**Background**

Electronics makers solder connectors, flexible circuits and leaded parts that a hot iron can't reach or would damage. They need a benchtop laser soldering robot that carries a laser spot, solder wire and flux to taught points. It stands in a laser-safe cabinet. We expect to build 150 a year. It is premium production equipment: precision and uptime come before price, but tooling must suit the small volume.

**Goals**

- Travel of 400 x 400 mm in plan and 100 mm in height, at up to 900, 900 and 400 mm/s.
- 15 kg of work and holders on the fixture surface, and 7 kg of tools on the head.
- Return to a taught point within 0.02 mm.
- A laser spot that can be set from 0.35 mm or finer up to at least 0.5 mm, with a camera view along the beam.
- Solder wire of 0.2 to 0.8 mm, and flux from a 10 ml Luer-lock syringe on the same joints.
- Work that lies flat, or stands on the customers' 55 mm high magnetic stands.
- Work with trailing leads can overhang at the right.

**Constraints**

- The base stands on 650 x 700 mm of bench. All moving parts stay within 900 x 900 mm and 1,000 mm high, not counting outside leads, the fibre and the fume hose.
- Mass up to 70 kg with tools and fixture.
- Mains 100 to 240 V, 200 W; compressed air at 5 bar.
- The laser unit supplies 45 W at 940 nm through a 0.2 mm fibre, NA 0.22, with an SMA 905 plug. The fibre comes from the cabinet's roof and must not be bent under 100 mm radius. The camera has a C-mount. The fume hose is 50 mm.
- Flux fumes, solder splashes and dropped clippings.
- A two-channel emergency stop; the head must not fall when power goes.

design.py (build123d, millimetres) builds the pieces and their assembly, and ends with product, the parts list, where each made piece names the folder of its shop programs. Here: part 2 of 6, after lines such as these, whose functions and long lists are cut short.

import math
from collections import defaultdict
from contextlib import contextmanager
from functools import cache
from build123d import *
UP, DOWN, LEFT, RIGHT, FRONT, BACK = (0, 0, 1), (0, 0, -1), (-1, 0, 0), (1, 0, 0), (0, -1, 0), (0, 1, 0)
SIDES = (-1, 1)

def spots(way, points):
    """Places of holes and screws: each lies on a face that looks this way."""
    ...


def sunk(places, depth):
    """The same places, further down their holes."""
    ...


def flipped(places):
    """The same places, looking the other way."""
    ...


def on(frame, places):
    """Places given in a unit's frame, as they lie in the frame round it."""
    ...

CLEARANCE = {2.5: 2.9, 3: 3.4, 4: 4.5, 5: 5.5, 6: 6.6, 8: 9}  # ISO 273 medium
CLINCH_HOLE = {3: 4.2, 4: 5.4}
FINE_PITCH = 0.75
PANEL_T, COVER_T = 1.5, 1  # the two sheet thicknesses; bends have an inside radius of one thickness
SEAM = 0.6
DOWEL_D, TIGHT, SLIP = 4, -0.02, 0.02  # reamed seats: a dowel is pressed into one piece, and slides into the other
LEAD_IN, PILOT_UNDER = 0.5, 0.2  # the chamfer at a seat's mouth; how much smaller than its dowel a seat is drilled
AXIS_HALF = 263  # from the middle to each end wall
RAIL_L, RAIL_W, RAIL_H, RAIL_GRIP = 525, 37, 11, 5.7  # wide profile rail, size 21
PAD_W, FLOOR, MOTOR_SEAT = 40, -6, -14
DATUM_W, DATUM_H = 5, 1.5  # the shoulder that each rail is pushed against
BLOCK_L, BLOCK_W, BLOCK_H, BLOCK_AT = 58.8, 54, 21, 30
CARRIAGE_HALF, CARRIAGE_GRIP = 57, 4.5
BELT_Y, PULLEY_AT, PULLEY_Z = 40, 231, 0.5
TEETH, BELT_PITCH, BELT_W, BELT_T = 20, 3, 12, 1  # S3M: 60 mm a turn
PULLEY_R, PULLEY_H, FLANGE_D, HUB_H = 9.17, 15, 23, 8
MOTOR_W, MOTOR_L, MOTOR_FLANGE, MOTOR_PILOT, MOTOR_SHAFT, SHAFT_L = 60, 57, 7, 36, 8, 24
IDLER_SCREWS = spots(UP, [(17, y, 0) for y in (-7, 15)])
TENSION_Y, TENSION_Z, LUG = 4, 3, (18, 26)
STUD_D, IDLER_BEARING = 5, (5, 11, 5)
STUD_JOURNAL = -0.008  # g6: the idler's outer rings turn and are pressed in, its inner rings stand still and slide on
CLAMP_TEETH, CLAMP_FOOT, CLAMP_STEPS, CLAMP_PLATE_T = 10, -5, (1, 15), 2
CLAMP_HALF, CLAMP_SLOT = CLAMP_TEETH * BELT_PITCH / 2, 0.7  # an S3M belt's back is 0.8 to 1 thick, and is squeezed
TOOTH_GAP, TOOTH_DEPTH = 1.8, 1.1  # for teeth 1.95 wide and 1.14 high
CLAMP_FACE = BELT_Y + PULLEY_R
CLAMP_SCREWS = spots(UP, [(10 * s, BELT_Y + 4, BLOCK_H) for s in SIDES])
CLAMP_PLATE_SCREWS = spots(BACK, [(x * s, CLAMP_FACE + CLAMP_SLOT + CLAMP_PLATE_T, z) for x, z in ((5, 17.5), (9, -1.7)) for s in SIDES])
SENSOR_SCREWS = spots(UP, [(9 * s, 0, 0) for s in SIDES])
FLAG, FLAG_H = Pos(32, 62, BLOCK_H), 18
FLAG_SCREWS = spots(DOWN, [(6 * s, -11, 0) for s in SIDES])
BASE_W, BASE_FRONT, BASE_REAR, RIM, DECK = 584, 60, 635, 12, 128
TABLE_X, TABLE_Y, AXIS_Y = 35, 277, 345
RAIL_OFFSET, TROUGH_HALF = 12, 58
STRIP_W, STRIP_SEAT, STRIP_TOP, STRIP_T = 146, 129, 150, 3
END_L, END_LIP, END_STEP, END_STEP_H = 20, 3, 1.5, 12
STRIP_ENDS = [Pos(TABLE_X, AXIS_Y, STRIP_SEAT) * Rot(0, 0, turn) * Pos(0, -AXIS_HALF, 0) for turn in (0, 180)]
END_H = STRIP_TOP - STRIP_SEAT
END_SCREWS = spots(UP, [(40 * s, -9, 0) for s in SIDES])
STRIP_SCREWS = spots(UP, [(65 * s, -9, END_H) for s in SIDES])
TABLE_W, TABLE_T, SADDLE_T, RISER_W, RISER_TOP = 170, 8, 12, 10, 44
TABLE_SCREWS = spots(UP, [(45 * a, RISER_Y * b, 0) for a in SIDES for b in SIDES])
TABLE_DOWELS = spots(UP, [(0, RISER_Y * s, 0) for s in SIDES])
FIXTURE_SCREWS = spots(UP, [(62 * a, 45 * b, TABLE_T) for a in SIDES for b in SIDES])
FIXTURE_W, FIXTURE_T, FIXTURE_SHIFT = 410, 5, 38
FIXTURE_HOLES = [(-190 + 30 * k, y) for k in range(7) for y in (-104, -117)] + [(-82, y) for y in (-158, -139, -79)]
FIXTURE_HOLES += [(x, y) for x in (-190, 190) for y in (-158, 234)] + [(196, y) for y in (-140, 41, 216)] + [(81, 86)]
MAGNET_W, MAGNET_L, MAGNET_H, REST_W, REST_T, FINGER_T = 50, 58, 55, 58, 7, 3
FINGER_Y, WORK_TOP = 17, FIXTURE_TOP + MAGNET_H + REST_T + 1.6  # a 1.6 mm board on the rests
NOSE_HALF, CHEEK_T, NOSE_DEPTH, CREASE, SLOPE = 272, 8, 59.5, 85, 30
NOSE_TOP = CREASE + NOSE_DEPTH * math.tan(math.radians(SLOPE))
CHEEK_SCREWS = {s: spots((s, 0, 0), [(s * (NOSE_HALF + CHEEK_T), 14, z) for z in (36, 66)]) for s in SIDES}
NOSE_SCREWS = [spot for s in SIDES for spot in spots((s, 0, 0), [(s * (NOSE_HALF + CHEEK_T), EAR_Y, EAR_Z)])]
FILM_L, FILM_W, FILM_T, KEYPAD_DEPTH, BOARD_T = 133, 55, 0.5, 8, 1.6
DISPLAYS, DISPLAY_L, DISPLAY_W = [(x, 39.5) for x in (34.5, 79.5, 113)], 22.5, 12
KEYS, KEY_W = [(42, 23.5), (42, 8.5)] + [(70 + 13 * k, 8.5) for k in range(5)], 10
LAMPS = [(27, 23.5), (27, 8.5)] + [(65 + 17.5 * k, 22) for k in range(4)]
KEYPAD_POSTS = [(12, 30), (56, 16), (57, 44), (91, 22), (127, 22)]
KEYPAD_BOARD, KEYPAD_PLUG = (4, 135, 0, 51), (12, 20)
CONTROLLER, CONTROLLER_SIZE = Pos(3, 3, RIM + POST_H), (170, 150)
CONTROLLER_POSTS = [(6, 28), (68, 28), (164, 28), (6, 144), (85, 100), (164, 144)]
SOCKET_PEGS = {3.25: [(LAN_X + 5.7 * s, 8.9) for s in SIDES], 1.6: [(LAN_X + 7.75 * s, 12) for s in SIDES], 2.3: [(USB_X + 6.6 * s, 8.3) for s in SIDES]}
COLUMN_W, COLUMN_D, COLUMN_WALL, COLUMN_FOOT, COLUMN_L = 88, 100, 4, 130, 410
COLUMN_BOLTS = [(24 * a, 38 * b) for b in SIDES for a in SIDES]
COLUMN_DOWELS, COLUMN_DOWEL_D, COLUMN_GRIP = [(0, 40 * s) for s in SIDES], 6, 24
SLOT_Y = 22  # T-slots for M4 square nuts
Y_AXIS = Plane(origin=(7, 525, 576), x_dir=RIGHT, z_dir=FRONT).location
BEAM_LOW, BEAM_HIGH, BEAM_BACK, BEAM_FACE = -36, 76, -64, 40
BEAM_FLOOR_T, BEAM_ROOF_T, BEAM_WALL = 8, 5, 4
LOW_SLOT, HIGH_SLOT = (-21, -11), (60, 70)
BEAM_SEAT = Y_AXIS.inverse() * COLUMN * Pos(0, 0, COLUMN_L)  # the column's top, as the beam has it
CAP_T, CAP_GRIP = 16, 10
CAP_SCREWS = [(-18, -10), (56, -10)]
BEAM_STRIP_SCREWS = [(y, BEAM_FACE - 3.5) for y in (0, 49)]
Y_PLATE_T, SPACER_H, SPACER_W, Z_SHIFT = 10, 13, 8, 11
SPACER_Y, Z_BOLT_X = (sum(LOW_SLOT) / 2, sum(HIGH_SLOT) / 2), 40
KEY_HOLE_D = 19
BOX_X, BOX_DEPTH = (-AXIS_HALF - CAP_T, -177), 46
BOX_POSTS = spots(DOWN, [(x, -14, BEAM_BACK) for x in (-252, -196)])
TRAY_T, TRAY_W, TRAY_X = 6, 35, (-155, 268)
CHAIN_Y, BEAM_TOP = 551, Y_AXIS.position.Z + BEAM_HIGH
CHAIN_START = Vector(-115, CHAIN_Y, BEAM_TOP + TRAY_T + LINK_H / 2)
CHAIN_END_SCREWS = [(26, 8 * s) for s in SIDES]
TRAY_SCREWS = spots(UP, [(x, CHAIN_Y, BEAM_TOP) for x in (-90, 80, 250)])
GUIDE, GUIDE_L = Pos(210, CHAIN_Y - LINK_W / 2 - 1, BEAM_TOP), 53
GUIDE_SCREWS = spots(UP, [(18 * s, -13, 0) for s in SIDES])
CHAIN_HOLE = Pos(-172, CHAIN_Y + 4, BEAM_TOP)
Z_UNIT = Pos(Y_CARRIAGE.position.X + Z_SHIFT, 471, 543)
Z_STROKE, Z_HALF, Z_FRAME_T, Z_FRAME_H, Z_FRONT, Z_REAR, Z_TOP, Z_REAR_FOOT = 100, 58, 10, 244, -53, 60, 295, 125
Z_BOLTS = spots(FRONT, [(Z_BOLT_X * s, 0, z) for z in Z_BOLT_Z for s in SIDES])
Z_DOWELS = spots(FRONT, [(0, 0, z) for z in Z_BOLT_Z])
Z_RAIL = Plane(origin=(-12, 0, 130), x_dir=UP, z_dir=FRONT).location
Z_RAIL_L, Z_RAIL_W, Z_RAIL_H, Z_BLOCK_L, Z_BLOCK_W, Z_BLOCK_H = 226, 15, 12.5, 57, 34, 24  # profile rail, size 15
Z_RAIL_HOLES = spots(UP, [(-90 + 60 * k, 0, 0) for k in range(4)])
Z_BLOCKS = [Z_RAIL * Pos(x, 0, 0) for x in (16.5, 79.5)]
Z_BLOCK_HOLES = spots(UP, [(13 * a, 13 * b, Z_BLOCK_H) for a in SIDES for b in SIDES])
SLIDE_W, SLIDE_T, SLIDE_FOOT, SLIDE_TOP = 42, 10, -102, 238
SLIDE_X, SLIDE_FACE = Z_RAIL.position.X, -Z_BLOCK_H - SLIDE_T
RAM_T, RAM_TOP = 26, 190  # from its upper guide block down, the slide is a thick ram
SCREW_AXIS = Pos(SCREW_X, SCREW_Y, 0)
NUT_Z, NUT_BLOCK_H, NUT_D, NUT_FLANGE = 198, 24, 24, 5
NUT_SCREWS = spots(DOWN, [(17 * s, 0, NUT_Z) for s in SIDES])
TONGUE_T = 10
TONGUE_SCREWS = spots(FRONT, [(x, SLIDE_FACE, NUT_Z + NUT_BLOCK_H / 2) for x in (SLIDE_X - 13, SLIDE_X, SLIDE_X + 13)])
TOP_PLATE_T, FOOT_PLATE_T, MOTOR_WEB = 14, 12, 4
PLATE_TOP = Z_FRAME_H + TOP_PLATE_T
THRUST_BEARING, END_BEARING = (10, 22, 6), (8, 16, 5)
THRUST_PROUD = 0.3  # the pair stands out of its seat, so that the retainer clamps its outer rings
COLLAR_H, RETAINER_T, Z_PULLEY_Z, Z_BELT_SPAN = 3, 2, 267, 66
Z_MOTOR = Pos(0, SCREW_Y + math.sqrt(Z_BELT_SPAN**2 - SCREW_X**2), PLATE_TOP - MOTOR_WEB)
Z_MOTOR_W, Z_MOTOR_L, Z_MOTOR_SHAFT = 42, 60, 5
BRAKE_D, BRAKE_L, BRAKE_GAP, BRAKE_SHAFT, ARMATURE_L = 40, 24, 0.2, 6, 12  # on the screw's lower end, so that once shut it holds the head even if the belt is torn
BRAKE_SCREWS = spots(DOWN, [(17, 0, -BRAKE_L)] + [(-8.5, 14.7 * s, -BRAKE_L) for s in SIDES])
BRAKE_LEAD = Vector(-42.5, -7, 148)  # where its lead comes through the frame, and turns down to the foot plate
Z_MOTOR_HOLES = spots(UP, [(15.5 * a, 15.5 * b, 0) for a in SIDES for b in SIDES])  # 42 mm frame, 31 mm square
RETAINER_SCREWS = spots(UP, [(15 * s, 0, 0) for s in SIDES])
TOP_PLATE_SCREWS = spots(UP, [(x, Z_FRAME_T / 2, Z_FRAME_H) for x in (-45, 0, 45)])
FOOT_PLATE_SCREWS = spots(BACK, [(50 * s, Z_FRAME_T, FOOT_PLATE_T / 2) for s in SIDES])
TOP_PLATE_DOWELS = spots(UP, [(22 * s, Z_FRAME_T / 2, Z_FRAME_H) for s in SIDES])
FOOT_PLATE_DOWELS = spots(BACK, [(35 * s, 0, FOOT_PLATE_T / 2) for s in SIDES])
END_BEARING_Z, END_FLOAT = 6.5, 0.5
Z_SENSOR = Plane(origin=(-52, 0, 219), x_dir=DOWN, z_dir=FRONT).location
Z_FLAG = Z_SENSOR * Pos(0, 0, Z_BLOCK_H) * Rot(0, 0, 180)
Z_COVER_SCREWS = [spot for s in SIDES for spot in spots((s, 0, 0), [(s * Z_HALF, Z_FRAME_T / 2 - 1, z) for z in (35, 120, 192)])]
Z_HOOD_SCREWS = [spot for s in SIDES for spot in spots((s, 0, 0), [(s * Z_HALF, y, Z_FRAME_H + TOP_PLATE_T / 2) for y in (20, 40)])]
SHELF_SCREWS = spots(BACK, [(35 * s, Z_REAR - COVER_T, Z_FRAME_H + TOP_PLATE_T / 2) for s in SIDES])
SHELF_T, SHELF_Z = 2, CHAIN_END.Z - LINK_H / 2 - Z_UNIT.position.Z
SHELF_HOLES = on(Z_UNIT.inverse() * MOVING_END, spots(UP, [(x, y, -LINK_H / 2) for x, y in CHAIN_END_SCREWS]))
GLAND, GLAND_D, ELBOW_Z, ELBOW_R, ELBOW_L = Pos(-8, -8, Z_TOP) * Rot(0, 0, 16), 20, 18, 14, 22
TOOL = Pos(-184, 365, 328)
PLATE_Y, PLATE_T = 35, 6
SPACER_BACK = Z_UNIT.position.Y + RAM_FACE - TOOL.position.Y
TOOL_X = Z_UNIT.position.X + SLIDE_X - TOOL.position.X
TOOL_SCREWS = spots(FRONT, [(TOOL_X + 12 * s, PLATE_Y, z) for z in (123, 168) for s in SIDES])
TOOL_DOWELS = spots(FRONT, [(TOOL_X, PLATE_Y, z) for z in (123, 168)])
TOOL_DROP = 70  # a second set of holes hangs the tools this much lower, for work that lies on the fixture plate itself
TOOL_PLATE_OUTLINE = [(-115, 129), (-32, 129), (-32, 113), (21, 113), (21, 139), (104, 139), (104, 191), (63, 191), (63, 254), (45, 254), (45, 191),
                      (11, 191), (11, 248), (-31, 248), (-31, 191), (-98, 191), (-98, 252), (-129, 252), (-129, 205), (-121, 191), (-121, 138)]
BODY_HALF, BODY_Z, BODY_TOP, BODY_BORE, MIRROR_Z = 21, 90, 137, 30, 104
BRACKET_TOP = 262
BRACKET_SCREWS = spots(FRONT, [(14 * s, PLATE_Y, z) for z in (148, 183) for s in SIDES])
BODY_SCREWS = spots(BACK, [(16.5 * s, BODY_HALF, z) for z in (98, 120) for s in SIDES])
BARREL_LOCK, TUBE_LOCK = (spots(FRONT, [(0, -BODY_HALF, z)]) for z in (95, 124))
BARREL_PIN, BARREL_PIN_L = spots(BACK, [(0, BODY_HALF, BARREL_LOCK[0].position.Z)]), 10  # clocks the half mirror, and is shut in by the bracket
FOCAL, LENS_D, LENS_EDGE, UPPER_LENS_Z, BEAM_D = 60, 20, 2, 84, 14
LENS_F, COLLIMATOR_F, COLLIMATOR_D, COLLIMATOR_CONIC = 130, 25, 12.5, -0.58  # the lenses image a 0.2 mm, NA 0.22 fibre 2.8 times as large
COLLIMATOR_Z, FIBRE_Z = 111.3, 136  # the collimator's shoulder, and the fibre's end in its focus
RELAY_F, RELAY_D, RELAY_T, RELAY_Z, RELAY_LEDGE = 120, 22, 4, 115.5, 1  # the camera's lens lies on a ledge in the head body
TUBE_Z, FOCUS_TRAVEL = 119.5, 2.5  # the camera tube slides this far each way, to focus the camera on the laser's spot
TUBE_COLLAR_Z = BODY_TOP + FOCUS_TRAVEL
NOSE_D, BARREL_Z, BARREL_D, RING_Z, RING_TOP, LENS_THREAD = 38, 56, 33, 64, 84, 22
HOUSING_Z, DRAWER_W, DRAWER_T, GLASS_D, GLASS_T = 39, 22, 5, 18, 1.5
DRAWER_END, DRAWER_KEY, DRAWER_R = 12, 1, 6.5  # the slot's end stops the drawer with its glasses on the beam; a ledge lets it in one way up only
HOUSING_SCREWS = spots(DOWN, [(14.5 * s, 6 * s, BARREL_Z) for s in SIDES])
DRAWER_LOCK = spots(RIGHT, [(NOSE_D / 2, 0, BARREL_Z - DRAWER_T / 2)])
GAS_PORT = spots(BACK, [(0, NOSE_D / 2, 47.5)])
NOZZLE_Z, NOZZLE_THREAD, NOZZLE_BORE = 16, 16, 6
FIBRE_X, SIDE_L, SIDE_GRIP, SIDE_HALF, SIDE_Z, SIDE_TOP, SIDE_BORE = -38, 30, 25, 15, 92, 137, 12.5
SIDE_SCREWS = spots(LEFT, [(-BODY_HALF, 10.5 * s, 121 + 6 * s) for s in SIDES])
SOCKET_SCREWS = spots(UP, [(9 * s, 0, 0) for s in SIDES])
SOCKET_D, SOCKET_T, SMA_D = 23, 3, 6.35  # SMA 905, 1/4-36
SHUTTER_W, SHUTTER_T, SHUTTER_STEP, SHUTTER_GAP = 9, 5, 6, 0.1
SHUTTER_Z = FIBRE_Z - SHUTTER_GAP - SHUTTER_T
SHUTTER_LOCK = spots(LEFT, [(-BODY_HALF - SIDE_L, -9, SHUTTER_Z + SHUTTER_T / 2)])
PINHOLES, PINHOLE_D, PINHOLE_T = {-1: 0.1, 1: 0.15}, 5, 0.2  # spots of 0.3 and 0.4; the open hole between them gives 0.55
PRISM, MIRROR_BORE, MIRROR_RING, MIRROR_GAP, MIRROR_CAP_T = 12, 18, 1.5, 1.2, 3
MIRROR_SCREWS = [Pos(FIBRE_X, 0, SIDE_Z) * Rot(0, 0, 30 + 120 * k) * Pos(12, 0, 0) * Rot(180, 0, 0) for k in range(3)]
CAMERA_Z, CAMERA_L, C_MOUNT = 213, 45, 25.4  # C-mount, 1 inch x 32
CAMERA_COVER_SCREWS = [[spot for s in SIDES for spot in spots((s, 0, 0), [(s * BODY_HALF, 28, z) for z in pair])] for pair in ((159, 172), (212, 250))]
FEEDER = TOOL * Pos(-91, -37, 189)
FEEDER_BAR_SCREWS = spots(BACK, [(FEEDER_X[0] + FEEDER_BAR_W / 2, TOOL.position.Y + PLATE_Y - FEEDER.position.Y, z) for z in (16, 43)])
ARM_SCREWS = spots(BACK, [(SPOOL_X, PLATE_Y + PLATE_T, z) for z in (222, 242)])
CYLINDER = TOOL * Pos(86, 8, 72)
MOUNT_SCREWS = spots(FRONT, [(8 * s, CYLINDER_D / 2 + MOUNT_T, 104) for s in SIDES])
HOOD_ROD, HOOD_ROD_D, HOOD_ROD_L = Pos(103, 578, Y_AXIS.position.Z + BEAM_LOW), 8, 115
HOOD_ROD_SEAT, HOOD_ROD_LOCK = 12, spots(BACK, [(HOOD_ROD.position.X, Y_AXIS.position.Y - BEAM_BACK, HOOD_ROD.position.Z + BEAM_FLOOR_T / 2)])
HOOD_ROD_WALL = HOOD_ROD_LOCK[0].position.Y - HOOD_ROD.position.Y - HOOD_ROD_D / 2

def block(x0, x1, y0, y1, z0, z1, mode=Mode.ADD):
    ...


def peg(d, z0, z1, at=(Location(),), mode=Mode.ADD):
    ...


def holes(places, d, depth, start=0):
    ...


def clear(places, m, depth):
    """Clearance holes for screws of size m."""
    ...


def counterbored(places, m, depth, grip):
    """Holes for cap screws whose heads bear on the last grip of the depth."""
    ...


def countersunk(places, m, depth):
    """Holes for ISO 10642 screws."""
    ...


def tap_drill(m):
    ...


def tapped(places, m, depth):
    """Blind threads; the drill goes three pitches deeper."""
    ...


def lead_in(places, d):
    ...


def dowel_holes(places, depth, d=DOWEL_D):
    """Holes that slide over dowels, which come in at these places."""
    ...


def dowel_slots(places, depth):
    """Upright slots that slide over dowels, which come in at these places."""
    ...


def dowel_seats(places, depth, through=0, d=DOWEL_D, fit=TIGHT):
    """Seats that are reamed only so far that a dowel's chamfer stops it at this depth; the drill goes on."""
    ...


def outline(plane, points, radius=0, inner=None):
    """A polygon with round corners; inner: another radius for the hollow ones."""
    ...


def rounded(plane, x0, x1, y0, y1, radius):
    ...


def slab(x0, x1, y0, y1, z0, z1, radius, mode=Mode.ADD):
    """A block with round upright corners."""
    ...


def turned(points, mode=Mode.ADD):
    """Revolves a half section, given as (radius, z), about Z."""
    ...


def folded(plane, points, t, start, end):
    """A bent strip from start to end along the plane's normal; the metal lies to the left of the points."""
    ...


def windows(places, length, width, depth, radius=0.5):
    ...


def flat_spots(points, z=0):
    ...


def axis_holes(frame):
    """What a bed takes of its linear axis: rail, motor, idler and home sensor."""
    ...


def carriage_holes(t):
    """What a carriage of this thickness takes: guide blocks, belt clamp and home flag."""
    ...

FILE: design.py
def make_right_cheek():
    with BuildPart() as part:
        extrude(outline(Plane.YZ.offset(NOSE_HALF), [(0, RIM), (NOSE_DEPTH, RIM), (NOSE_DEPTH, NOSE_TOP), (0, CREASE)], 3), CHEEK_T, dir=RIGHT)
        fillet(part.faces().sort_by(Axis.X)[-1].edges(), 2.5)
        extrude(rounded(Plane.YZ.offset(NOSE_HALF + CHEEK_T), 24, 46, 44, 82, 3), CHEEK_T - 3, dir=LEFT, mode=Mode.SUBTRACT)  # a grip, to pull the nose off
        countersunk(CHEEK_SCREWS[1], 3, CHEEK_T)
        countersunk(NOSE_SCREWS[1:], 4, CHEEK_T)
    return part.part


def make_left_cheek():
    return mirror(make_right_cheek(), Plane.YZ)


def make_keypad_film():
    with BuildPart() as part:
        slab(0, FILM_L, 0, FILM_W, 0, FILM_T, 1)
        windows([Pos(x, y, FILM_T) for x, y in DISPLAYS], DISPLAY_L - 1, DISPLAY_W - 1, FILM_T)
        windows([Pos(x, y, FILM_T) for x, y in KEYS], KEY_W + 0.6, KEY_W + 0.6, FILM_T, 1.5)
        holes(flat_spots(LAMPS, FILM_T), 2, FILM_T)
    return part.part


def make_keypad_board():
    with BuildPart() as part:
        block(*KEYPAD_BOARD, 0, BOARD_T)
        holes(flat_spots(KEYPAD_POSTS, BOARD_T), 3.2, BOARD_T)
    return part.part


def make_controller_board():
    with BuildPart() as part:
        block(0, CONTROLLER_SIZE[0], 0, CONTROLLER_SIZE[1], 0, BOARD_T)
        for d, places in {3.2: CONTROLLER_POSTS, **SOCKET_PEGS}.items():
            holes(flat_spots(places, BOARD_T), d, BOARD_T)
    return part.part


# ==== Pieces that X and Y share
def make_idler_block():
    with BuildPart() as part:
        slab(-10, LUG[1], -14, 22, FLOOR, 0, 2)
        block(*LUG, TENSION_Y - 6, TENSION_Y + 6, 0, TENSION_Z + 6)
        holes([Location()], STUD_D, -FLOOR)
        with BuildSketch():  # slots, for the belt's tension
            with Locations(*[(p.position.X, p.position.Y) for p in IDLER_SCREWS]):
                SlotCenterToCenter(4, CLEARANCE[4])
        extrude(amount=FLOOR, mode=Mode.SUBTRACT)
        holes(spots(RIGHT, [(LUG[1], TENSION_Y, TENSION_Z)]), 4, LUG[1] - LUG[0])
    return part.part


CLIP_Z = PULLEY_Z + PULLEY_H + 0.1


def make_idler_stud():
    r, seat, top = (STUD_D + STUD_JOURNAL) / 2, STUD_D / 2 + 0.015, CLIP_Z + 2.5  # the foot is 0.03 tight in its block; the groove takes DIN 6799 4
    with BuildPart() as part:
        turned([(0, FLOOR + 0.3), (seat - 0.3, FLOOR + 0.3), (seat, FLOOR + 0.6), (seat, 0), (3.4, 0), (3.4, PULLEY_Z), (r, PULLEY_Z), (r, CLIP_Z), (2, CLIP_Z),
                (2, CLIP_Z + 0.8), (r, CLIP_Z + 0.8), (r, top - 0.3), (r - 0.3, top), (0, top)])
    return part.part


def make_belt_clamp():
    """Four screws draw its plate onto a step on each side of the belt, which is then squeezed into the tooth gaps."""
    low, high = CLAMP_STEPS
    with BuildPart() as part:
        block(-CLAMP_HALF, CLAMP_HALF, BELT_Y - 2, CLAMP_FACE + CLAMP_SLOT, CLAMP_FOOT, BLOCK_H)
        block(-CLAMP_HALF, CLAMP_HALF, CLAMP_FACE, CLAMP_FACE + CLAMP_SLOT, low, high, Mode.SUBTRACT)
        with BuildSketch(Plane.XZ.offset(-CLAMP_FACE)):
            with Locations((0, (low + high) / 2)), GridLocations(BELT_PITCH, 0, CLAMP_TEETH, 1):
                SlotCenterToCenter(BELT_W, TOOTH_GAP, rotation=90)
        extrude(amount=TOOTH_DEPTH, mode=Mode.SUBTRACT)
        tapped(CLAMP_SCREWS, 3, 7)
        holes(sunk(CLAMP_PLATE_SCREWS, CLAMP_PLATE_T), 3, PULLEY_R + 2 + CLAMP_SLOT)
    return part.part


def make_clamp_plate():
    with BuildPart() as part:
        extrude(rounded(Plane.XZ.offset(-CLAMP_FACE - CLAMP_SLOT), -CLAMP_HALF, CLAMP_HALF, CLAMP_FOOT, BLOCK_H - 0.1, 2), CLAMP_PLATE_T, dir=BACK)
        clear(CLAMP_PLATE_SCREWS, 3, CLAMP_PLATE_T)
    return part.part


def make_home_flag():
    with BuildPart() as part:
        folded(Plane.YZ, [(COVER_T / 2, -FLAG_H), (COVER_T / 2, 0), (-16, 0)], COVER_T, -12, 12)
        clear(sunk(FLAG_SCREWS, -COVER_T), 3, COVER_T)
    return part.part


# ==== X axis
def make_saddle():
    """Reaches under both edges of the cover strip and carries the table above it."""
    y0, y1 = RAIL_OFFSET - TABLE_W / 2, RAIL_OFFSET + TABLE_W / 2
    with BuildPart() as part:
        block(-CARRIAGE_HALF, CARRIAGE_HALF, y0, y1, BLOCK_H, RISER_TOP)
        block(-CARRIAGE_HALF, CARRIAGE_HALF, y0 + RISER_W, y1 - RISER_W, BLOCK_H + SADDLE_T, RISER_TOP, Mode.SUBTRACT)
        carriage_holes(SADDLE_T)
        tapped(on(Pos(0, RAIL_OFFSET, RISER_TOP), TABLE_SCREWS), 4, 10)
        dowel_seats(on(Pos(0, RAIL_OFFSET, RISER_TOP), TABLE_DOWELS), 9, RISER_TOP - BLOCK_H)
    return part.part


def make_table():
    half = TABLE_W / 2
    with BuildPart() as part:
        slab(-half, half, -half, half, 0, TABLE_T, 3)
        counterbored(sunk(TABLE_SCREWS, -TABLE_T), 4, TABLE_T, 3.5)
        dowel_holes(flipped(TABLE_DOWELS), TABLE_T)
        holes(FIXTURE_SCREWS + flat_spots([(0, 45 * s) for s in SIDES] + [(20 * a, 20 * b) for a in SIDES for b in SIDES], TABLE_T), 5, TABLE_T)
        dowel_holes(flat_spots([(62 * s, 0) for s in SIDES], TABLE_T), TABLE_T)  # for pins that locate fixtures
    return part.part


def make_fixture_plate():
    half, top = FIXTURE_W / 2, TABLE_T + FIXTURE_T
    with BuildPart() as part:
        slab(-half, half, FIXTURE_SHIFT - half, FIXTURE_SHIFT + half, TABLE_T, top, 2)
        countersunk(sunk(FIXTURE_SCREWS, -FIXTURE_T), 5, FIXTURE_T)
        holes(flat_spots(FIXTURE_HOLES, top), 5, FIXTURE_T)
    return part.part


def make_strip_end():
    with BuildPart() as part:
        slab(-STRIP_W / 2, STRIP_W / 2, -END_L, 0, 0, END_H, 1)
        block(-STRIP_W / 2, STRIP_W / 2, END_LIP - END_L, 0, END_H - STRIP_T, END_H, Mode.SUBTRACT)
        for s in SIDES:
            block(s * (STRIP_W / 2 - END_STEP), s * STRIP_W / 2, -END_L, 0, 0, END_STEP_H, Mode.SUBTRACT)
        counterbored(sunk(END_SCREWS, STRIP_T - END_H), 4, END_H - STRIP_T, 12)
        tapped(sunk(STRIP_SCREWS, STRIP_T), 4, 9)
    return part.part


COVER_STRIP_HOLES = [Pos(-TABLE_X, -AXIS_Y, STRIP_T - STRIP_TOP) * end * screw for end in STRIP_ENDS for screw in STRIP_SCREWS]


def make_cover_strip():
    half = AXIS_HALF + END_L - END_LIP - 0.3
    with BuildPart() as part:
        slab(-STRIP_W / 2, STRIP_W / 2, -half, half, 0, STRIP_T, 1)
        clear(COVER_STRIP_HOLES, 4, STRIP_T)
    return part.part


def make_board_rest():
    """Lies on a magnetic block; a finger holds the edge of the work on it."""
    with BuildPart() as part:
        slab(-REST_W / 2, REST_W / 2, -MAGNET_L / 2, MAGNET_L / 2, 0, REST_T, 2)
        countersunk([Pos(0, 0, REST_T)], 8, REST_T)
        holes([Pos(0, -FINGER_Y, REST_T)], 4, REST_T)
    return part.part


def make_board_finger():
    with BuildPart() as part:
        slab(-14, 14, -16, 7, 0, FINGER_T, 2)
        clear([Pos(0, 0, FINGER_T)], 4, FINGER_T)
    return part.part


# ==== Column and beam
def column_section():
    x, y = COLUMN_W / 2, COLUMN_D / 2
    with BuildSketch() as void:
        RectangleRounded(COLUMN_W - 2 * COLUMN_WALL, COLUMN_D - 2 * COLUMN_WALL, 3)
        for points, width in ((COLUMN_BOLTS, 15), (COLUMN_DOWELS, 13)):  # screw ports, and solid ribs for the dowels
            with Locations(*[(a, b + math.copysign(width / 2, b)) for a, b in points]):
                SlotCenterToCenter(width, width, rotation=90, mode=Mode.SUBTRACT)
        with Locations(*[(a * x, b * SLOT_Y) for a in SIDES for b in SIDES]):
            RectangleRounded(19, 15, 2, mode=Mode.SUBTRACT)
        fillet([v for v in void.vertices() if abs(abs(v.X) - x + COLUMN_WALL) < 0.01 and abs(v.Y) < 35 or abs(abs(v.Y) - y + COLUMN_WALL) < 0.01 and abs(v.X) < 35], 1.5)
    with BuildSketch() as section:
        RectangleRounded(COLUMN_W, COLUMN_D, 6)
        add(void.sketch, mode=Mode.SUBTRACT)
        with Locations(*[(a * (x - 4.25), b * SLOT_Y) for a in SIDES for b in SIDES]):
            RectangleRounded(4, 8.5, 0.5, mode=Mode.SUBTRACT)
        with Locations(*[(a * x, b * SLOT_Y) for a in SIDES for b in SIDES]):
            Rectangle(6, 5, mode=Mode.SUBTRACT)
        with Locations(*COLUMN_BOLTS):
            Circle(tap_drill(8) / 2, mode=Mode.SUBTRACT)
    return section.sketch


def make_column():
    with BuildPart() as part:
        extrude(column_section(), COLUMN_L)
        for way, z, seat, depth in ((DOWN, 0, SLIP, 11), (UP, COLUMN_L, TIGHT, 9)):
            holes(spots(way, [(x, y, z) for x, y in COLUMN_BOLTS]), 8, 24)
            dowel_seats(spots(way, [(x, y, z) for x, y in COLUMN_DOWELS]), depth, d=COLUMN_DOWEL_D, fit=seat)
    return part.part


SEAT_STOCK = 0.5


def beam_section():
    """As extruded, with stock on its underside and on the rail's seat. Open toward the front, where the carriage runs."""
    floor, roof, lip = BEAM_LOW + BEAM_FLOOR_T, BEAM_HIGH - BEAM_ROOF_T, BEAM_FACE - BEAM_WALL
    low, datum = BEAM_LOW - SEAT_STOCK, SEAT_STOCK - RAIL_W / 2
    with BuildSketch(Plane.YZ) as section:
        Polygon((low, BEAM_BACK), (BEAM_HIGH, BEAM_BACK), (BEAM_HIGH, BEAM_FACE), (HIGH_SLOT[1], BEAM_FACE), (HIGH_SLOT[1], lip), (roof, lip), (roof, FLOOR),
                (PAD_W / 2, FLOOR), (PAD_W / 2, SEAT_STOCK), (datum, SEAT_STOCK), (datum, DATUM_H), (floor, DATUM_H), (floor, lip), (LOW_SLOT[0], lip),
                (LOW_SLOT[0], BEAM_FACE), (low, BEAM_FACE), align=None)
        fillet([v for v in section.vertices() if v.X in (low, BEAM_HIGH) or v.Y == FLOOR or (v.X, v.Y) == (floor, DATUM_H)], 1.5)
        with Locations(((floor + roof) / 2, (MOTOR_SEAT + BEAM_BACK + BEAM_WALL) / 2)):
            RectangleRounded(roof - floor, MOTOR_SEAT - BEAM_BACK - BEAM_WALL, 1, mode=Mode.SUBTRACT)
    return section.sketch


MOTOR_WINDOW = (-AXIS_HALF - 10, -PULLEY_AT + MOTOR_W / 2 + 10, BELT_Y - MOTOR_W / 2 - 3, BEAM_HIGH - BEAM_ROOF_T, 3.5)
BEAM_BOLTS = on(BEAM_SEAT, flat_spots(COLUMN_BOLTS, BEAM_FLOOR_T))
KEY_HOLES = on(BEAM_SEAT, flat_spots([(x, min(y, 35.5)) for x, y in COLUMN_BOLTS], BEAM_HIGH - BEAM_LOW))
FIXED_END_SCREWS = spots(UP, [(CHAIN_START.X - x, CHAIN_Y + y, BEAM_TOP + TRAY_T) for x, y in CHAIN_END_SCREWS])
BEAM_CABLE_HOLE = BEAM_SEAT * Pos(0, 17, BEAM_FLOOR_T)


def end_spots(side, points, x=AXIS_HALF):
    return spots((side, 0, 0), [(side * x, y, z) for y, z in points])


def make_beam():
    here = Y_AXIS.inverse()
    with BuildPart() as part:
        extrude(beam_section(), AXIS_HALF, both=True)
        block(-AXIS_HALF, AXIS_HALF, BEAM_LOW - SEAT_STOCK, BEAM_LOW, BEAM_BACK, BEAM_FACE, Mode.SUBTRACT)
        block(-AXIS_HALF, AXIS_HALF, -RAIL_W / 2, PAD_W / 2, 0, DATUM_H, Mode.SUBTRACT)
        slab(*MOTOR_WINDOW[:4], BEAM_BACK, BEAM_BACK + BEAM_WALL + 1, MOTOR_WINDOW[4], Mode.SUBTRACT)
        axis_holes(Location())
        countersunk(BEAM_BOLTS[:2], 8, BEAM_FLOOR_T)
        clear(BEAM_BOLTS[2:], 8, BEAM_FLOOR_T)
        dowel_holes(flipped(on(BEAM_SEAT, flat_spots(COLUMN_DOWELS))), BEAM_FLOOR_T, COLUMN_DOWEL_D)
        holes([BEAM_CABLE_HOLE], 25, BEAM_FLOOR_T)
        holes(KEY_HOLES, KEY_HOLE_D, BEAM_ROOF_T)
        holes([here * CHAIN_HOLE], 22, BEAM_ROOF_T)
        holes(on(here, TRAY_SCREWS), 4, BEAM_ROOF_T)
        holes(on(here * GUIDE, GUIDE_SCREWS), 3, BEAM_ROOF_T)
        holes([here * HOOD_ROD * Pos(0, 0, BEAM_FLOOR_T)], HOOD_ROD_D + 0.1, BEAM_FLOOR_T)
        holes(on(here, HOOD_ROD_LOCK), 4, HOOD_ROD_WALL + HOOD_ROD_D / 2)
        holes(BOX_POSTS, 4, BEAM_WALL)
        for side in SIDES:
            tapped(end_spots(side, CAP_SCREWS), 4, 10)
    return part.part


def beam_strip_section():
    y0, y1 = LOW_SLOT[1], HIGH_SLOT[0]
    with BuildSketch(Plane.YZ) as section:
        with Locations(((y0 + y1) / 2, BEAM_FACE - 1.75)):
            RectangleRounded(y1 - y0, 3.5, 0.8)
        with Locations(*BEAM_STRIP_SCREWS):  # screw ports
            RectangleRounded(7, 7, 2)
        with Locations(((y0 + y1) / 2, BEAM_FACE + 0.4)), GridLocations(3.6, 0, 8, 1):  # the ribbed band
            Circle(1.3, mode=Mode.SUBTRACT)
    return section.sketch


def make_beam_strip():
    with BuildPart() as part:
        extrude(beam_strip_section(), AXIS_HALF, both=True)
        for side in SIDES:
            tapped(end_spots(side, BEAM_STRIP_SCREWS), 3, 8)
    return part.part


Y_TENSION = end_spots(1, [(BELT_Y + TENSION_Y, TENSION_Z)], AXIS_HALF + CAP_T)


def beam_cap(side):
    inner = Plane.YZ.offset(side * AXIS_HALF)
    with BuildPart() as part:
        extrude(rounded(inner, BEAM_LOW, BEAM_HIGH, BEAM_BACK, BEAM_FACE + 1.5, 3), CAP_T, dir=(side, 0, 0))
        extrude(rounded(inner, BEAM_LOW + 12, BEAM_HIGH - 6, BEAM_BACK + 5, MOTOR_SEAT - 4, 7), CAP_T - 4, dir=(side, 0, 0), mode=Mode.SUBTRACT)
        counterbored(end_spots(side, CAP_SCREWS, AXIS_HALF + CAP_T), 4, CAP_T, CAP_GRIP)
        counterbored(end_spots(side, BEAM_STRIP_SCREWS, AXIS_HALF + CAP_T), 3, CAP_T, CAP_GRIP)
        if side > 0:
            countersunk(Y_TENSION, 4, CAP_T)
    return part.part


def make_left_cap():
    return beam_cap(-1)


def make_right_cap():
    return beam_cap(1)


def spacer_spots(y):
    """Where the Z frame's bolts and dowel pass a spacer bar."""
    return spots(UP, [(Z_SHIFT + Z_BOLT_X * s, y, 0) for s in SIDES]), spots(UP, [(Z_SHIFT, y, 0)])


def make_y_carriage():
    top = BLOCK_H + Y_PLATE_T
    with BuildPart() as part:
        slab(-CARRIAGE_HALF, CARRIAGE_HALF, SPACER_Y[0] - 8, HIGH_SLOT[1], BLOCK_H, top, 2)
        carriage_holes(Y_PLATE_T)
        for y in SPACER_Y:
            bolts, dowel = spacer_spots(y)
            holes(sunk(bolts, -top), 5, Y_PLATE_T)
            dowel_seats(sunk(dowel, -top), Y_PLATE_T - 3, Y_PLATE_T)
    return part.part


def make_spacer_bar():
    """Reaches through a slot of the beam, from the carriage to the Z frame."""
    bolts, dowel = spacer_spots(0)
    with BuildPart() as part:
        slab(Z_SHIFT - Z_BOLT_X - 6, Z_SHIFT + Z_BOLT_X + 6, -SPACER_W / 2, SPACER_W / 2, 0, SPACER_H, 1)
        clear(sunk(bolts, -SPACER_H), 5, SPACER_H)
        holes(sunk(dowel, -SPACER_H), DOWEL_D + 0.1, SPACER_H)
    return part.part


def make_motor_box():
    t, rim = COVER_T, BEAM_BACK - 0.5
    (x0, x1), y0, y1, back = BOX_X, BEAM_LOW + 1, BEAM_HIGH, BEAM_BACK - BOX_DEPTH
    with BuildPart() as part:
        folded(Plane.YZ, [(y0, rim), (y0, back), (y1, back), (y1, rim)], t, x0 + 3 * t, x1 - 3 * t)
        folded(Plane.XZ, [(x0, rim), (x0, back), (x1, back), (x1, rim)], t, -y1 + 3 * t, -y0 - 3 * t)
        for y in (y0, y1 - t):  # the bottom and top walls close the corners
            block(x0, x1, y, y + t, back + 3 * t, rim)
        for x in (x0, x1 - t):
            block(x, x + t, y0 + t + SEAM, y1 - t - SEAM, back + 3 * t, rim)
        clear(sunk(BOX_POSTS, -BOX_DEPTH), 4, t)
    return part.part


def make_chain_tray():
    with BuildPart() as part:
        block(*TRAY_X, -TRAY_W / 2, TRAY_W / 2, 0, TRAY_T)
        countersunk(flat_spots([(p.position.X, 0) for p in TRAY_SCREWS], TRAY_T), 4, TRAY_T)
        holes(flat_spots([(p.position.X, p.position.Y - CHAIN_Y) for p in FIXED_END_SCREWS], TRAY_T), 4, TRAY_T)
    return part.part


def make_chain_guide():
    with BuildPart() as part:
        folded(Plane.YZ, [(-19, 0), (0, 0), (0, 10)], PANEL_T, -GUIDE_L / 2, GUIDE_L / 2)
        clear(sunk(GUIDE_SCREWS, -PANEL_T), 3, PANEL_T)
    return part.part


# ==== Z unit
def make_z_frame():
    with BuildPart() as part:
        block(-Z_HALF, Z_HALF, 0, Z_FRAME_T, 0, Z_FRAME_H)
        with Locations(Z_RAIL):
            block(3 - Z_RAIL_L / 2, Z_RAIL_L / 2 - 3, Z_RAIL_W / 2, Z_RAIL_W / 2 + DATUM_W, 0, DATUM_H)
        counterbored(Z_BOLTS, 5, Z_FRAME_T, CARRIAGE_GRIP)
        dowel_holes(flipped(sunk(Z_DOWELS, Z_FRAME_T) + FOOT_PLATE_DOWELS), Z_FRAME_T)
        dowel_seats(TOP_PLATE_DOWELS, 9)
        holes(on(Z_RAIL, Z_RAIL_HOLES), 4, Z_FRAME_T)
        holes(on(Z_SENSOR, SENSOR_SCREWS), 3, Z_FRAME_T)
        holes([Z_SENSOR * Pos(42, 12, 0)], 9, Z_FRAME_T)  # the sensor's lead
        holes(spots(FRONT, [(BRAKE_LEAD.X, 0, BRAKE_LEAD.Z)]), 8, Z_FRAME_T)
        countersunk(FOOT_PLATE_SCREWS, 4, Z_FRAME_T)
        tapped(TOP_PLATE_SCREWS, 5, 12)
        tapped(Z_COVER_SCREWS, 3, 7)
    return part.part


SLIDE_NOTCH = (SLIDE_X - SLIDE_W / 2 - 4, SLIDE_X + SLIDE_W / 2 + 4, -Z_BLOCK_H + 1.5)


def make_foot_plate():
    x0, x1, y = SLIDE_NOTCH
    front = Z_FRONT + 3.2
    with BuildPart() as part:
        extrude(outline(Plane.XY, [(-Z_HALF + 0.3, front), (x0, front), (x0, y), (x1, y), (x1, front), (Z_HALF - 0.3, front), (Z_HALF - 0.3, 0), (-Z_HALF + 0.3, 0)], 1, 4.5), FOOT_PLATE_T, dir=UP)
        top = [SCREW_AXIS * Pos(0, 0, FOOT_PLATE_T)]
        holes(top, END_BEARING[1] + SLIP, FOOT_PLATE_T - END_BEARING_Z + END_FLOAT)  # the bearing floats in its seat
        lead_in(top, END_BEARING[1] + SLIP)
        holes(top, END_BEARING[1] - 3, FOOT_PLATE_T)  # the screw's end goes on to the brake
        tapped(sunk(on(SCREW_AXIS, BRAKE_SCREWS), BRAKE_L), 3, 7)
        holes([Pos(BRAKE_LEAD.X, BRAKE_LEAD.Y, FOOT_PLATE_T)], 6, FOOT_PLATE_T)
        dowel_seats(FOOT_PLATE_DOWELS, 9)
        tapped(sunk(FOOT_PLATE_SCREWS, Z_FRAME_T), 4, 12)
    return part.part


TOP_CABLE_HOLE = Pos(-38, 32, PLATE_TOP)

def make_top_plate():
    motor, half, top = Z_MOTOR.position, Z_MOTOR_W / 2 + 1.5, [SCREW_AXIS * Pos(0, 0, PLATE_TOP)]
    with BuildPart() as part:
        slab(-Z_HALF, Z_HALF, -44, Z_REAR - COVER_T, Z_FRAME_H, PLATE_TOP, 3)
        slab(-half, half, motor.Y - half - 1, Z_REAR + 10, Z_FRAME_H, motor.Z, 4.5, Mode.SUBTRACT)
        with BuildSketch(Plane.XY.offset(motor.Z)):  # slots, for the belt's tension
            with Locations((motor.X, motor.Y)):
                SlotCenterToCenter(3, 23, rotation=90)
                with Locations(*[(p.position.X, p.position.Y) for p in Z_MOTOR_HOLES]):
                    SlotCenterToCenter(3, CLEARANCE[3], rotation=90)
        extrude(amount=MOTOR_WEB, mode=Mode.SUBTRACT)
        holes(top, THRUST_BEARING[1], 2 * THRUST_BEARING[2] - THRUST_PROUD)
        lead_in(top, THRUST_BEARING[1])
        holes(top, THRUST_BEARING[1] - 3, TOP_PLATE_T)
        dowel_holes(flipped(TOP_PLATE_DOWELS), TOP_PLATE_T)
        holes([top[0] * screw for screw in RETAINER_SCREWS], 3, TOP_PLATE_T)
        counterbored(sunk(TOP_PLATE_SCREWS, -TOP_PLATE_T), 5, TOP_PLATE_T, 7)
        holes([TOP_CABLE_HOLE], 18, TOP_PLATE_T)
        tapped(Z_HOOD_SCREWS, 3, 6)
        tapped(SHELF_SCREWS, 4, 9)
    return part.part


def make_bearing_retainer():
    with BuildPart() as part:
        slab(-20, 20, -14, 14, 0, RETAINER_T, 4)
        holes([Pos(0, 0, RETAINER_T)], THRUST_BEARING[1] - 3, RETAINER_T)
        clear(sunk(RETAINER_SCREWS, -RETAINER_T), 3, RETAINER_T)
    return part.part


def make_screw_collar():
    with BuildPart() as part:
        turned([(5.1, 0), (6.6, 0), (6.6, COLLAR_H), (5.1, COLLAR_H)])
    return part.part


SLIDE_SCREWS = [block_at * hole for block_at in Z_BLOCKS for hole in Z_BLOCK_HOLES]


def make_z_slide():
    x0, x1, ear = SLIDE_X - SLIDE_W / 2, SLIDE_X + SLIDE_W / 2, Z_SENSOR.position.Z - 16
    here = Z_UNIT.inverse() * TOOL * Pos(0, SPACER_BACK - PLATE_Y, 0)
    with BuildPart() as part:
        shape = [(x0, SLIDE_FOOT), (x1, SLIDE_FOOT), (x1, SLIDE_TOP), (-Z_HALF + 5, SLIDE_TOP), (-Z_HALF + 5, ear), (x0, ear)]
        extrude(outline(Plane.XZ.offset(Z_BLOCK_H), shape, 2, 7), SLIDE_T, dir=FRONT)
        extrude(outline(Plane.XZ.offset(-SLIDE_FACE), [(x0, SLIDE_FOOT), (x1, SLIDE_FOOT), (x1, RAM_TOP), (x0, RAM_TOP)], 2), RAM_T - SLIDE_T, dir=FRONT)
        counterbored(sunk(SLIDE_SCREWS, -RAM_T), 4, RAM_T, 5.5)
        holes(TONGUE_SCREWS, 5, SLIDE_T)
        holes(on(Z_FLAG, FLAG_SCREWS), 3, SLIDE_T)
        tapped(on(here, TOOL_SCREWS), 5, 16)
        dowel_seats(on(here, TOOL_DOWELS), 8, RAM_T)
    return part.part


def make_nut_block():
    front, tip, edge = SLIDE_FACE - TONGUE_T, SLIDE_X - SLIDE_W / 2 + 1, SLIDE_X + SLIDE_W / 2 + 1
    shape = [(tip, front), (Z_HALF - 2, front), (Z_HALF - 2, -4), (edge, -4), (edge, SLIDE_FACE), (tip, SLIDE_FACE)]
    with BuildPart() as part:
        extrude(outline(Plane.XY.offset(NUT_Z), shape), NUT_BLOCK_H, dir=UP)
        holes([Pos(edge - 3, SLIDE_FACE + 3, NUT_Z + NUT_BLOCK_H)], 10, NUT_BLOCK_H)  # relief, for the slide's edge
        holes([SCREW_AXIS * Pos(0, 0, NUT_Z + NUT_BLOCK_H)], NUT_D + 0.1, NUT_BLOCK_H)
        tapped(on(SCREW_AXIS, NUT_SCREWS), 4, 10)
        clear(sunk(TONGUE_SCREWS, -TONGUE_T), 5, TONGUE_T)
    return part.part


def make_z_cover():
    t, x = COVER_T, Z_HALF + COVER_T
    with BuildPart() as part:
        folded(Plane.XY, [(-x, Z_FRAME_T), (-x, Z_FRONT), (x, Z_FRONT), (x, Z_FRAME_T)], t, 0, Z_TOP - 3 * t)
        folded(Plane.YZ, [(Z_FRAME_T, Z_TOP), (Z_FRONT, Z_TOP), (Z_FRONT, Z_TOP - 10)], t, -x + 3 * t, x - 3 * t)
        block(-x, x, Z_FRONT + 3 * t, Z_FRAME_T, Z_TOP - t, Z_TOP)
        for s in SIDES:
            block(s * Z_HALF, s * x, Z_FRONT + 3 * t, Z_FRAME_T, Z_TOP - 3 * t, Z_TOP - t - 0.3)
        clear(sunk(Z_COVER_SCREWS, -t), 3, t)
        holes([GLAND], GLAND_D + 0.3, t)
    return part.part


REAR_CABLE_HOLE, GROMMET_D = spots(BACK, [(-42, Z_REAR, 279)]), 24


def make_z_rear_cover():
    t, x, front = COVER_T, Z_HALF + COVER_T, Z_FRAME_T + SEAM
    with BuildPart() as part:
        folded(Plane.XY, [(x, front), (x, Z_REAR), (-x, Z_REAR), (-x, front)], t, Z_REAR_FOOT + 3 * t, Z_TOP - 3 * t)
        folded(Plane.YZ, [(front, Z_REAR_FOOT), (Z_REAR, Z_REAR_FOOT), (Z_REAR, Z_TOP), (front, Z_TOP)], t, -x + 3 * t, x - 3 * t)
        for z in (Z_REAR_FOOT, Z_TOP - t):
            block(-x, x, front, Z_REAR - 3 * t, z, z + t)
        for s in SIDES:
            block(s * Z_HALF, s * x, front, Z_REAR - 3 * t, Z_REAR_FOOT + t + SEAM, Z_TOP - t - SEAM)
        clear(sunk(Z_HOOD_SCREWS, -t), 3, t)
        clear(sunk(SHELF_SCREWS, -t), 4, t)
        holes(REAR_CABLE_HOLE, GROMMET_D, t)
    return part.part


def make_chain_shelf():
    with BuildPart() as part:
        folded(Plane.YZ, [(Z_REAR + 42, SHELF_Z), (Z_REAR, SHELF_Z), (Z_REAR, Z_FRAME_H - 2)], SHELF_T, -44, 44)
        clear(sunk(SHELF_SCREWS, -COVER_T - SHELF_T), 4, SHELF_T)
        holes(SHELF_HOLES, CLINCH_HOLE[4], SHELF_T)
    return part.part


# ==== Tool plate and laser head
def make_tool_spacer():
    with BuildPart() as part:
        extrude(rounded(Plane.XZ.offset(-SPACER_BACK), TOOL_X - SLIDE_W / 2, TOOL_X + SLIDE_W / 2, 113, 193, 2), SPACER_BACK - PLATE_Y - PLATE_T, dir=FRONT)
        clear(sunk(TOOL_SCREWS, PLATE_T), 5, SPACER_BACK - PLATE_Y)
        holes(sunk(TOOL_DOWELS, PLATE_T), DOWEL_D + 0.1, SPACER_BACK - PLATE_Y)
    return part.part


TOOL_HEIGHTS = (Pos(), Pos(0, 0, TOOL_DROP))
PLATE_SEATS, PLATE_SLOTS = (flipped(sunk([drop * dowel for drop in TOOL_HEIGHTS], PLATE_T)) for dowel in TOOL_DOWELS)


def make_tool_plate():
    with BuildPart() as part:
        extrude(outline(Plane.XZ.offset(-PLATE_Y), TOOL_PLATE_OUTLINE, 3), PLATE_T, dir=BACK)
        countersunk([drop * screw for drop in TOOL_HEIGHTS for screw in TOOL_SCREWS], 5, PLATE_T)
        dowel_holes(PLATE_SEATS, PLATE_T)
        dowel_slots(PLATE_SLOTS, PLATE_T)
        holes(BRACKET_SCREWS + ARM_SCREWS + on(TOOL.inverse() * CYLINDER, MOUNT_SCREWS), 4, PLATE_T)
        countersunk(sunk(on(TOOL.inverse() * FEEDER, FEEDER_BAR_SCREWS), -PLATE_T), 4, PLATE_T)
    return part.part


BRACKET_T, BRACKET_GRIP = PLATE_Y - BODY_HALF, 8.5


def make_head_bracket():
    with BuildPart() as part:
        block(-BODY_HALF, BODY_HALF, BODY_HALF, PLATE_Y, BODY_Z, BRACKET_TOP)
        counterbored(sunk(BRACKET_SCREWS, -BRACKET_T), 4, BRACKET_T, BRACKET_GRIP)
        counterbored(sunk(BODY_SCREWS, -BRACKET_T), 3, BRACKET_T, BRACKET_GRIP)
        tapped(CAMERA_COVER_SCREWS[0] + CAMERA_COVER_SCREWS[1], 3, 6)
    return part.part


SIDE_PORT = spots(LEFT, [(-BODY_HALF, 0, MIRROR_Z)])


def make_head_body():
    with BuildPart() as part:
        slab(-BODY_HALF, BODY_HALF, -BODY_HALF, BODY_HALF, BODY_Z, BODY_TOP, 1)
        peg(BODY_BORE, BODY_Z, RELAY_Z - RELAY_LEDGE, mode=Mode.SUBTRACT)
        peg(BODY_BORE, RELAY_Z + RELAY_LEDGE, BODY_TOP, mode=Mode.SUBTRACT)
        peg(RELAY_D + 0.1, RELAY_Z, BODY_TOP, mode=Mode.SUBTRACT)
        peg(RELAY_D - 2 * RELAY_LEDGE, BODY_Z, BODY_TOP, mode=Mode.SUBTRACT)
        lead_in(spots(DOWN, [(0, 0, BODY_Z)]) + spots(UP, [(0, 0, BODY_TOP)]), BODY_BORE)
        dowel_holes(BARREL_PIN, BODY_HALF)
        holes(SIDE_PORT, SIDE_BORE, BODY_HALF)
        tapped(BODY_SCREWS, 3, 8.5)
        tapped(SIDE_SCREWS, 3, 6)
        holes(BARREL_LOCK + TUBE_LOCK, 3, BODY_HALF)
    return part.part


SPIGOT_R, MIRROR_RISE = BODY_BORE / 2 - 0.03, 10
MIRROR_CUT = [(-20, MIRROR_Z + MIRROR_RISE), (-MIRROR_RISE, MIRROR_Z + MIRROR_RISE), (MIRROR_RISE, MIRROR_Z - MIRROR_RISE), (20, MIRROR_Z - MIRROR_RISE), (20, BODY_TOP), (-20, BODY_TOP)]
BARREL_PROFILE = [(LENS_THREAD / 2, BARREL_Z), (NOSE_D / 2 - 0.5, BARREL_Z), (NOSE_D / 2, BARREL_Z + 0.5), (NOSE_D / 2, RING_Z), (BARREL_D / 2 - 0.05, RING_Z), (BARREL_D / 2 - 0.05, BODY_Z),
                  (SPIGOT_R, BODY_Z), (SPIGOT_R, MIRROR_Z + MIRROR_RISE - 0.5), (SPIGOT_R - 0.5, MIRROR_Z + MIRROR_RISE), (BEAM_D / 2, MIRROR_Z + MIRROR_RISE), (BEAM_D / 2, UPPER_LENS_Z),
                  (LENS_D / 2 + 0.05, UPPER_LENS_Z), (LENS_D / 2 + 0.05, FOCAL + 2), ((LENS_THREAD - FINE_PITCH) / 2, FOCAL + 2), ((LENS_THREAD - FINE_PITCH) / 2, FOCAL + 0.5), (LENS_THREAD / 2, FOCAL + 0.5)]


def make_lens_barrel():
    """Its top is cut at 45 degrees, as the half mirror's seat."""
    with BuildPart() as part:
        turned(BARREL_PROFILE)
        extrude(outline(Plane.XZ, MIRROR_CUT), BODY_HALF, both=True, mode=Mode.SUBTRACT)
        holes(SIDE_PORT, SIDE_BORE, BODY_HALF)
        holes(BARREL_PIN, DOWEL_D + SLIP, BARREL_PIN_L)
        holes(BARREL_PIN, DOWEL_D - PILOT_UNDER, BARREL_PIN_L + 1.5)
        tapped(HOUSING_SCREWS, 2.5, 5.2)
    return part.part


def make_lens_spacer():
    with BuildPart() as part:
        turned([(LENS_D / 2 - 1, FOCAL + LENS_EDGE), (LENS_D / 2, FOCAL + LENS_EDGE), (LENS_D / 2, UPPER_LENS_Z - LENS_EDGE), (LENS_D / 2 - 1, UPPER_LENS_Z - LENS_EDGE)])
    return part.part


RING_KEY_HOLES = spots(DOWN, [(9.2 * s, 0, BARREL_Z + 0.5) for s in SIDES])


def make_lens_ring():
    r, z = LENS_THREAD / 2, BARREL_Z + 0.5
    with BuildPart() as part:
        turned([(7.5, z), (r - 0.5, z), (r, z + 0.5), (r, FOCAL), (7.5, FOCAL)])
        holes(RING_KEY_HOLES, 1.2, FOCAL - z)  # for a pin spanner
    return part.part


HOUSING_PROFILE = [(NOZZLE_THREAD / 2, HOUSING_Z), (NOSE_D / 2 - 0.3, HOUSING_Z), (NOSE_D / 2, HOUSING_Z + 0.3), (NOSE_D / 2, BARREL_Z - 0.5), (NOSE_D / 2 - 0.5, BARREL_Z),
                   ((NOZZLE_THREAD - FINE_PITCH) / 2, BARREL_Z), ((NOZZLE_THREAD - FINE_PITCH) / 2, HOUSING_Z + 6), (NOZZLE_THREAD / 2, HOUSING_Z + 6)]
HOUSING_GRIP = 7.5
DRAWER_SLOTS = [(x0, DRAWER_W / 2, -NOSE_D, DRAWER_END, BARREL_Z - depth) for x0, depth in ((-DRAWER_W / 2, DRAWER_T - DRAWER_KEY), (DRAWER_KEY - DRAWER_W / 2, DRAWER_T))]


def make_glass_housing():
    with BuildPart() as part:
        turned(HOUSING_PROFILE)
        for slot in DRAWER_SLOTS:
            slab(*slot, BARREL_Z, DRAWER_R, Mode.SUBTRACT)
        counterbored(sunk(HOUSING_SCREWS, HOUSING_Z - BARREL_Z), 2.5, BARREL_Z - HOUSING_Z, HOUSING_GRIP)
        holes(DRAWER_LOCK, 2.5, NOSE_D / 2)
        holes(GAS_PORT, 3, NOSE_D / 2)
    return part.part


DRAWER_TOP = BARREL_Z - 0.15


def make_glass_drawer():
    tab, ((x0, x1, _, end, ledge), (key, *_, floor)) = -NOSE_D / 2 - 5, DRAWER_SLOTS
    with BuildPart() as part:
        slab(x0 + 0.1, x1 - 0.1, tab, end, ledge + 0.1, DRAWER_TOP, DRAWER_R)
        slab(key + 0.1, x1 - 0.1, tab, end, floor, ledge + 0.1, DRAWER_R)
        holes([Pos(0, 0, DRAWER_TOP)], GLASS_D + 0.2, 2 * GLASS_T + 0.1)
        holes([Pos(0, 0, DRAWER_TOP)], BEAM_D, DRAWER_T)
    return part.part


def make_nozzle():
    r, top = NOZZLE_THREAD / 2, HOUSING_Z + 4.5
    with BuildPart() as part:
        turned([(NOZZLE_BORE / 2, NOZZLE_Z), (4, NOZZLE_Z), (13, HOUSING_Z - 2), (13, HOUSING_Z), (r - 0.6, HOUSING_Z), (r - 0.6, HOUSING_Z + 1.6), (r, HOUSING_Z + 1.6), (r, top - 0.5),
                (r - 0.5, top), (5.5, top), (5.5, top - 10), (4, top - 10), (4, top - 19), (NOZZLE_BORE / 2, top - 19)])
    return part.part


FIBRE_AXIS = Pos(FIBRE_X, 0, SIDE_TOP)
FIBRE_SOCKET = Pos(FIBRE_X, 0, FIBRE_Z)
SHUTTER_SLOT = (FIBRE_X - SHUTTER_W / 2 - 0.02, FIBRE_X + SHUTTER_W / 2 + 0.02, -2 * SIDE_HALF, 2 * SIDE_HALF)


def make_fibre_block():
    """Takes the fibre from above, collimates its beam and turns it toward the half mirror. The fibre socket sits in a recess, the collimator on a shoulder."""
    x0 = -BODY_HALF - SIDE_L
    with BuildPart() as part:
        slab(x0, -BODY_HALF, -SIDE_HALF, SIDE_HALF, SIDE_Z, SIDE_TOP, 1)
        holes(spots(DOWN, [(FIBRE_X, 0, SIDE_Z)]), MIRROR_BORE, MIRROR_Z + PRISM / 2 + 0.5 - SIDE_Z)
        holes([FIBRE_AXIS], COLLIMATOR_D - 1, SIDE_TOP - SIDE_Z)
        holes([FIBRE_AXIS], COLLIMATOR_D + 0.1, SIDE_TOP - COLLIMATOR_Z)
        holes([FIBRE_AXIS], SOCKET_D, SIDE_TOP - FIBRE_Z)
        block(*SHUTTER_SLOT, SHUTTER_Z, SIDE_TOP, Mode.SUBTRACT)
        holes(spots(RIGHT, [(-BODY_HALF, 0, MIRROR_Z)]), SIDE_BORE, -BODY_HALF - FIBRE_X)
        counterbored(sunk(SIDE_SCREWS, -SIDE_L), 3, SIDE_L, SIDE_GRIP)
        tapped(on(FIBRE_SOCKET, SOCKET_SCREWS), 2.5, 6)
        tapped(MIRROR_SCREWS, 2.5, 5)
        holes(SHUTTER_LOCK, 3, FIBRE_X - x0)
    return part.part


def make_mirror_cap():
    """Shuts the fibre block from below, and carries the fold mirror in a slot. Its three screws tilt it on an O-ring, and so move the spot by up to 1 mm each way."""
    top, seat = SIDE_Z - MIRROR_GAP, MIRROR_Z - PRISM / 2
    with BuildPart() as part:
        slab(-BODY_HALF - SIDE_L, -BODY_HALF - 2, -SIDE_HALF, SIDE_HALF, top - MIRROR_CAP_T, top, 1)
        peg(MIRROR_BORE - 0.6, top, seat + 1.5, [Pos(FIBRE_X, 0, 0)])
        block(FIBRE_X - PRISM, FIBRE_X + PRISM, -PRISM / 2 - 0.03, PRISM / 2 + 0.03, seat, MIRROR_Z, Mode.SUBTRACT)
        holes(sunk(MIRROR_SCREWS, -MIRROR_GAP - MIRROR_CAP_T), 2.7, MIRROR_CAP_T)
    return part.part


DIMPLE_D, DIMPLE_PILOT, DIMPLE_SEAT = 3.2, 1.5, 0.44


def make_shutter():
    """Slides close under the fibre's end; the tip of a set screw centres one of three dimples, and with it a pinhole or the open hole."""
    top, half, depth = SHUTTER_Z + SHUTTER_T, SHUTTER_W / 2, (DIMPLE_D - DIMPLE_PILOT) / 2
    dimples = spots(LEFT, [(FIBRE_X - half, SHUTTER_LOCK[0].position.Y + k * SHUTTER_STEP, SHUTTER_Z + SHUTTER_T / 2) for k in (-1, 0, 1)])
    with BuildPart() as part:
        slab(FIBRE_X - half, FIBRE_X + half, -SIDE_HALF - 9, SIDE_HALF, SHUTTER_Z, top, 1)
        holes(flat_spots([(FIBRE_X, k * SHUTTER_STEP) for k in (-1, 0, 1)], top), 3.5, SHUTTER_T)
        holes(flat_spots([(FIBRE_X, k * SHUTTER_STEP) for k in PINHOLES], top), PINHOLE_D + 0.1, PINHOLE_T)
        holes(dimples, DIMPLE_PILOT, 1.6)
        with Locations(*dimples):
            Cone(DIMPLE_PILOT / 2, DIMPLE_D / 2, depth, align=(Align.CENTER, Align.CENTER, Align.MAX), mode=Mode.SUBTRACT)
    return part.part


SOCKET_H, FERRULE_D = 10, 3.2


def make_fibre_socket():
    r, rim = SMA_D / 2, SOCKET_D / 2 - 0.01
    with BuildPart() as part:
        turned([(FERRULE_D / 2, 0), (rim - 0.3, 0), (rim, 0.3), (rim, SOCKET_T), (r - 0.5, SOCKET_T), (r - 0.5, SOCKET_T + 1.6), (r, SOCKET_T + 1.6), (r, SOCKET_H - 0.5), (r - 0.5, SOCKET_H), (FERRULE_D / 2, SOCKET_H)])
        clear(sunk(SOCKET_SCREWS, -SOCKET_T), 2.5, SOCKET_T)
    return part.part


def make_camera_tube():
    r, top, mouth = C_MOUNT / 2, CAMERA_Z + 4.5, RELAY_D / 2 + 0.5  # the mouth passes over the relay lens
    with BuildPart() as part:
        turned([(mouth, TUBE_Z), (SPIGOT_R - 0.5, TUBE_Z), (SPIGOT_R, TUBE_Z + 0.5), (SPIGOT_R, TUBE_COLLAR_Z), (17, TUBE_COLLAR_Z), (17, TUBE_COLLAR_Z + 4), (14, TUBE_COLLAR_Z + 4), (14, CAMERA_Z),
                (r - 0.6, CAMERA_Z), (r - 0.6, CAMERA_Z + 1.6), (r, CAMERA_Z + 1.6), (r, top - 0.5), (r - 0.5, top), (10, top), (10, TUBE_Z + RELAY_T), (mouth, TUBE_Z + RELAY_T)])
    return part.part
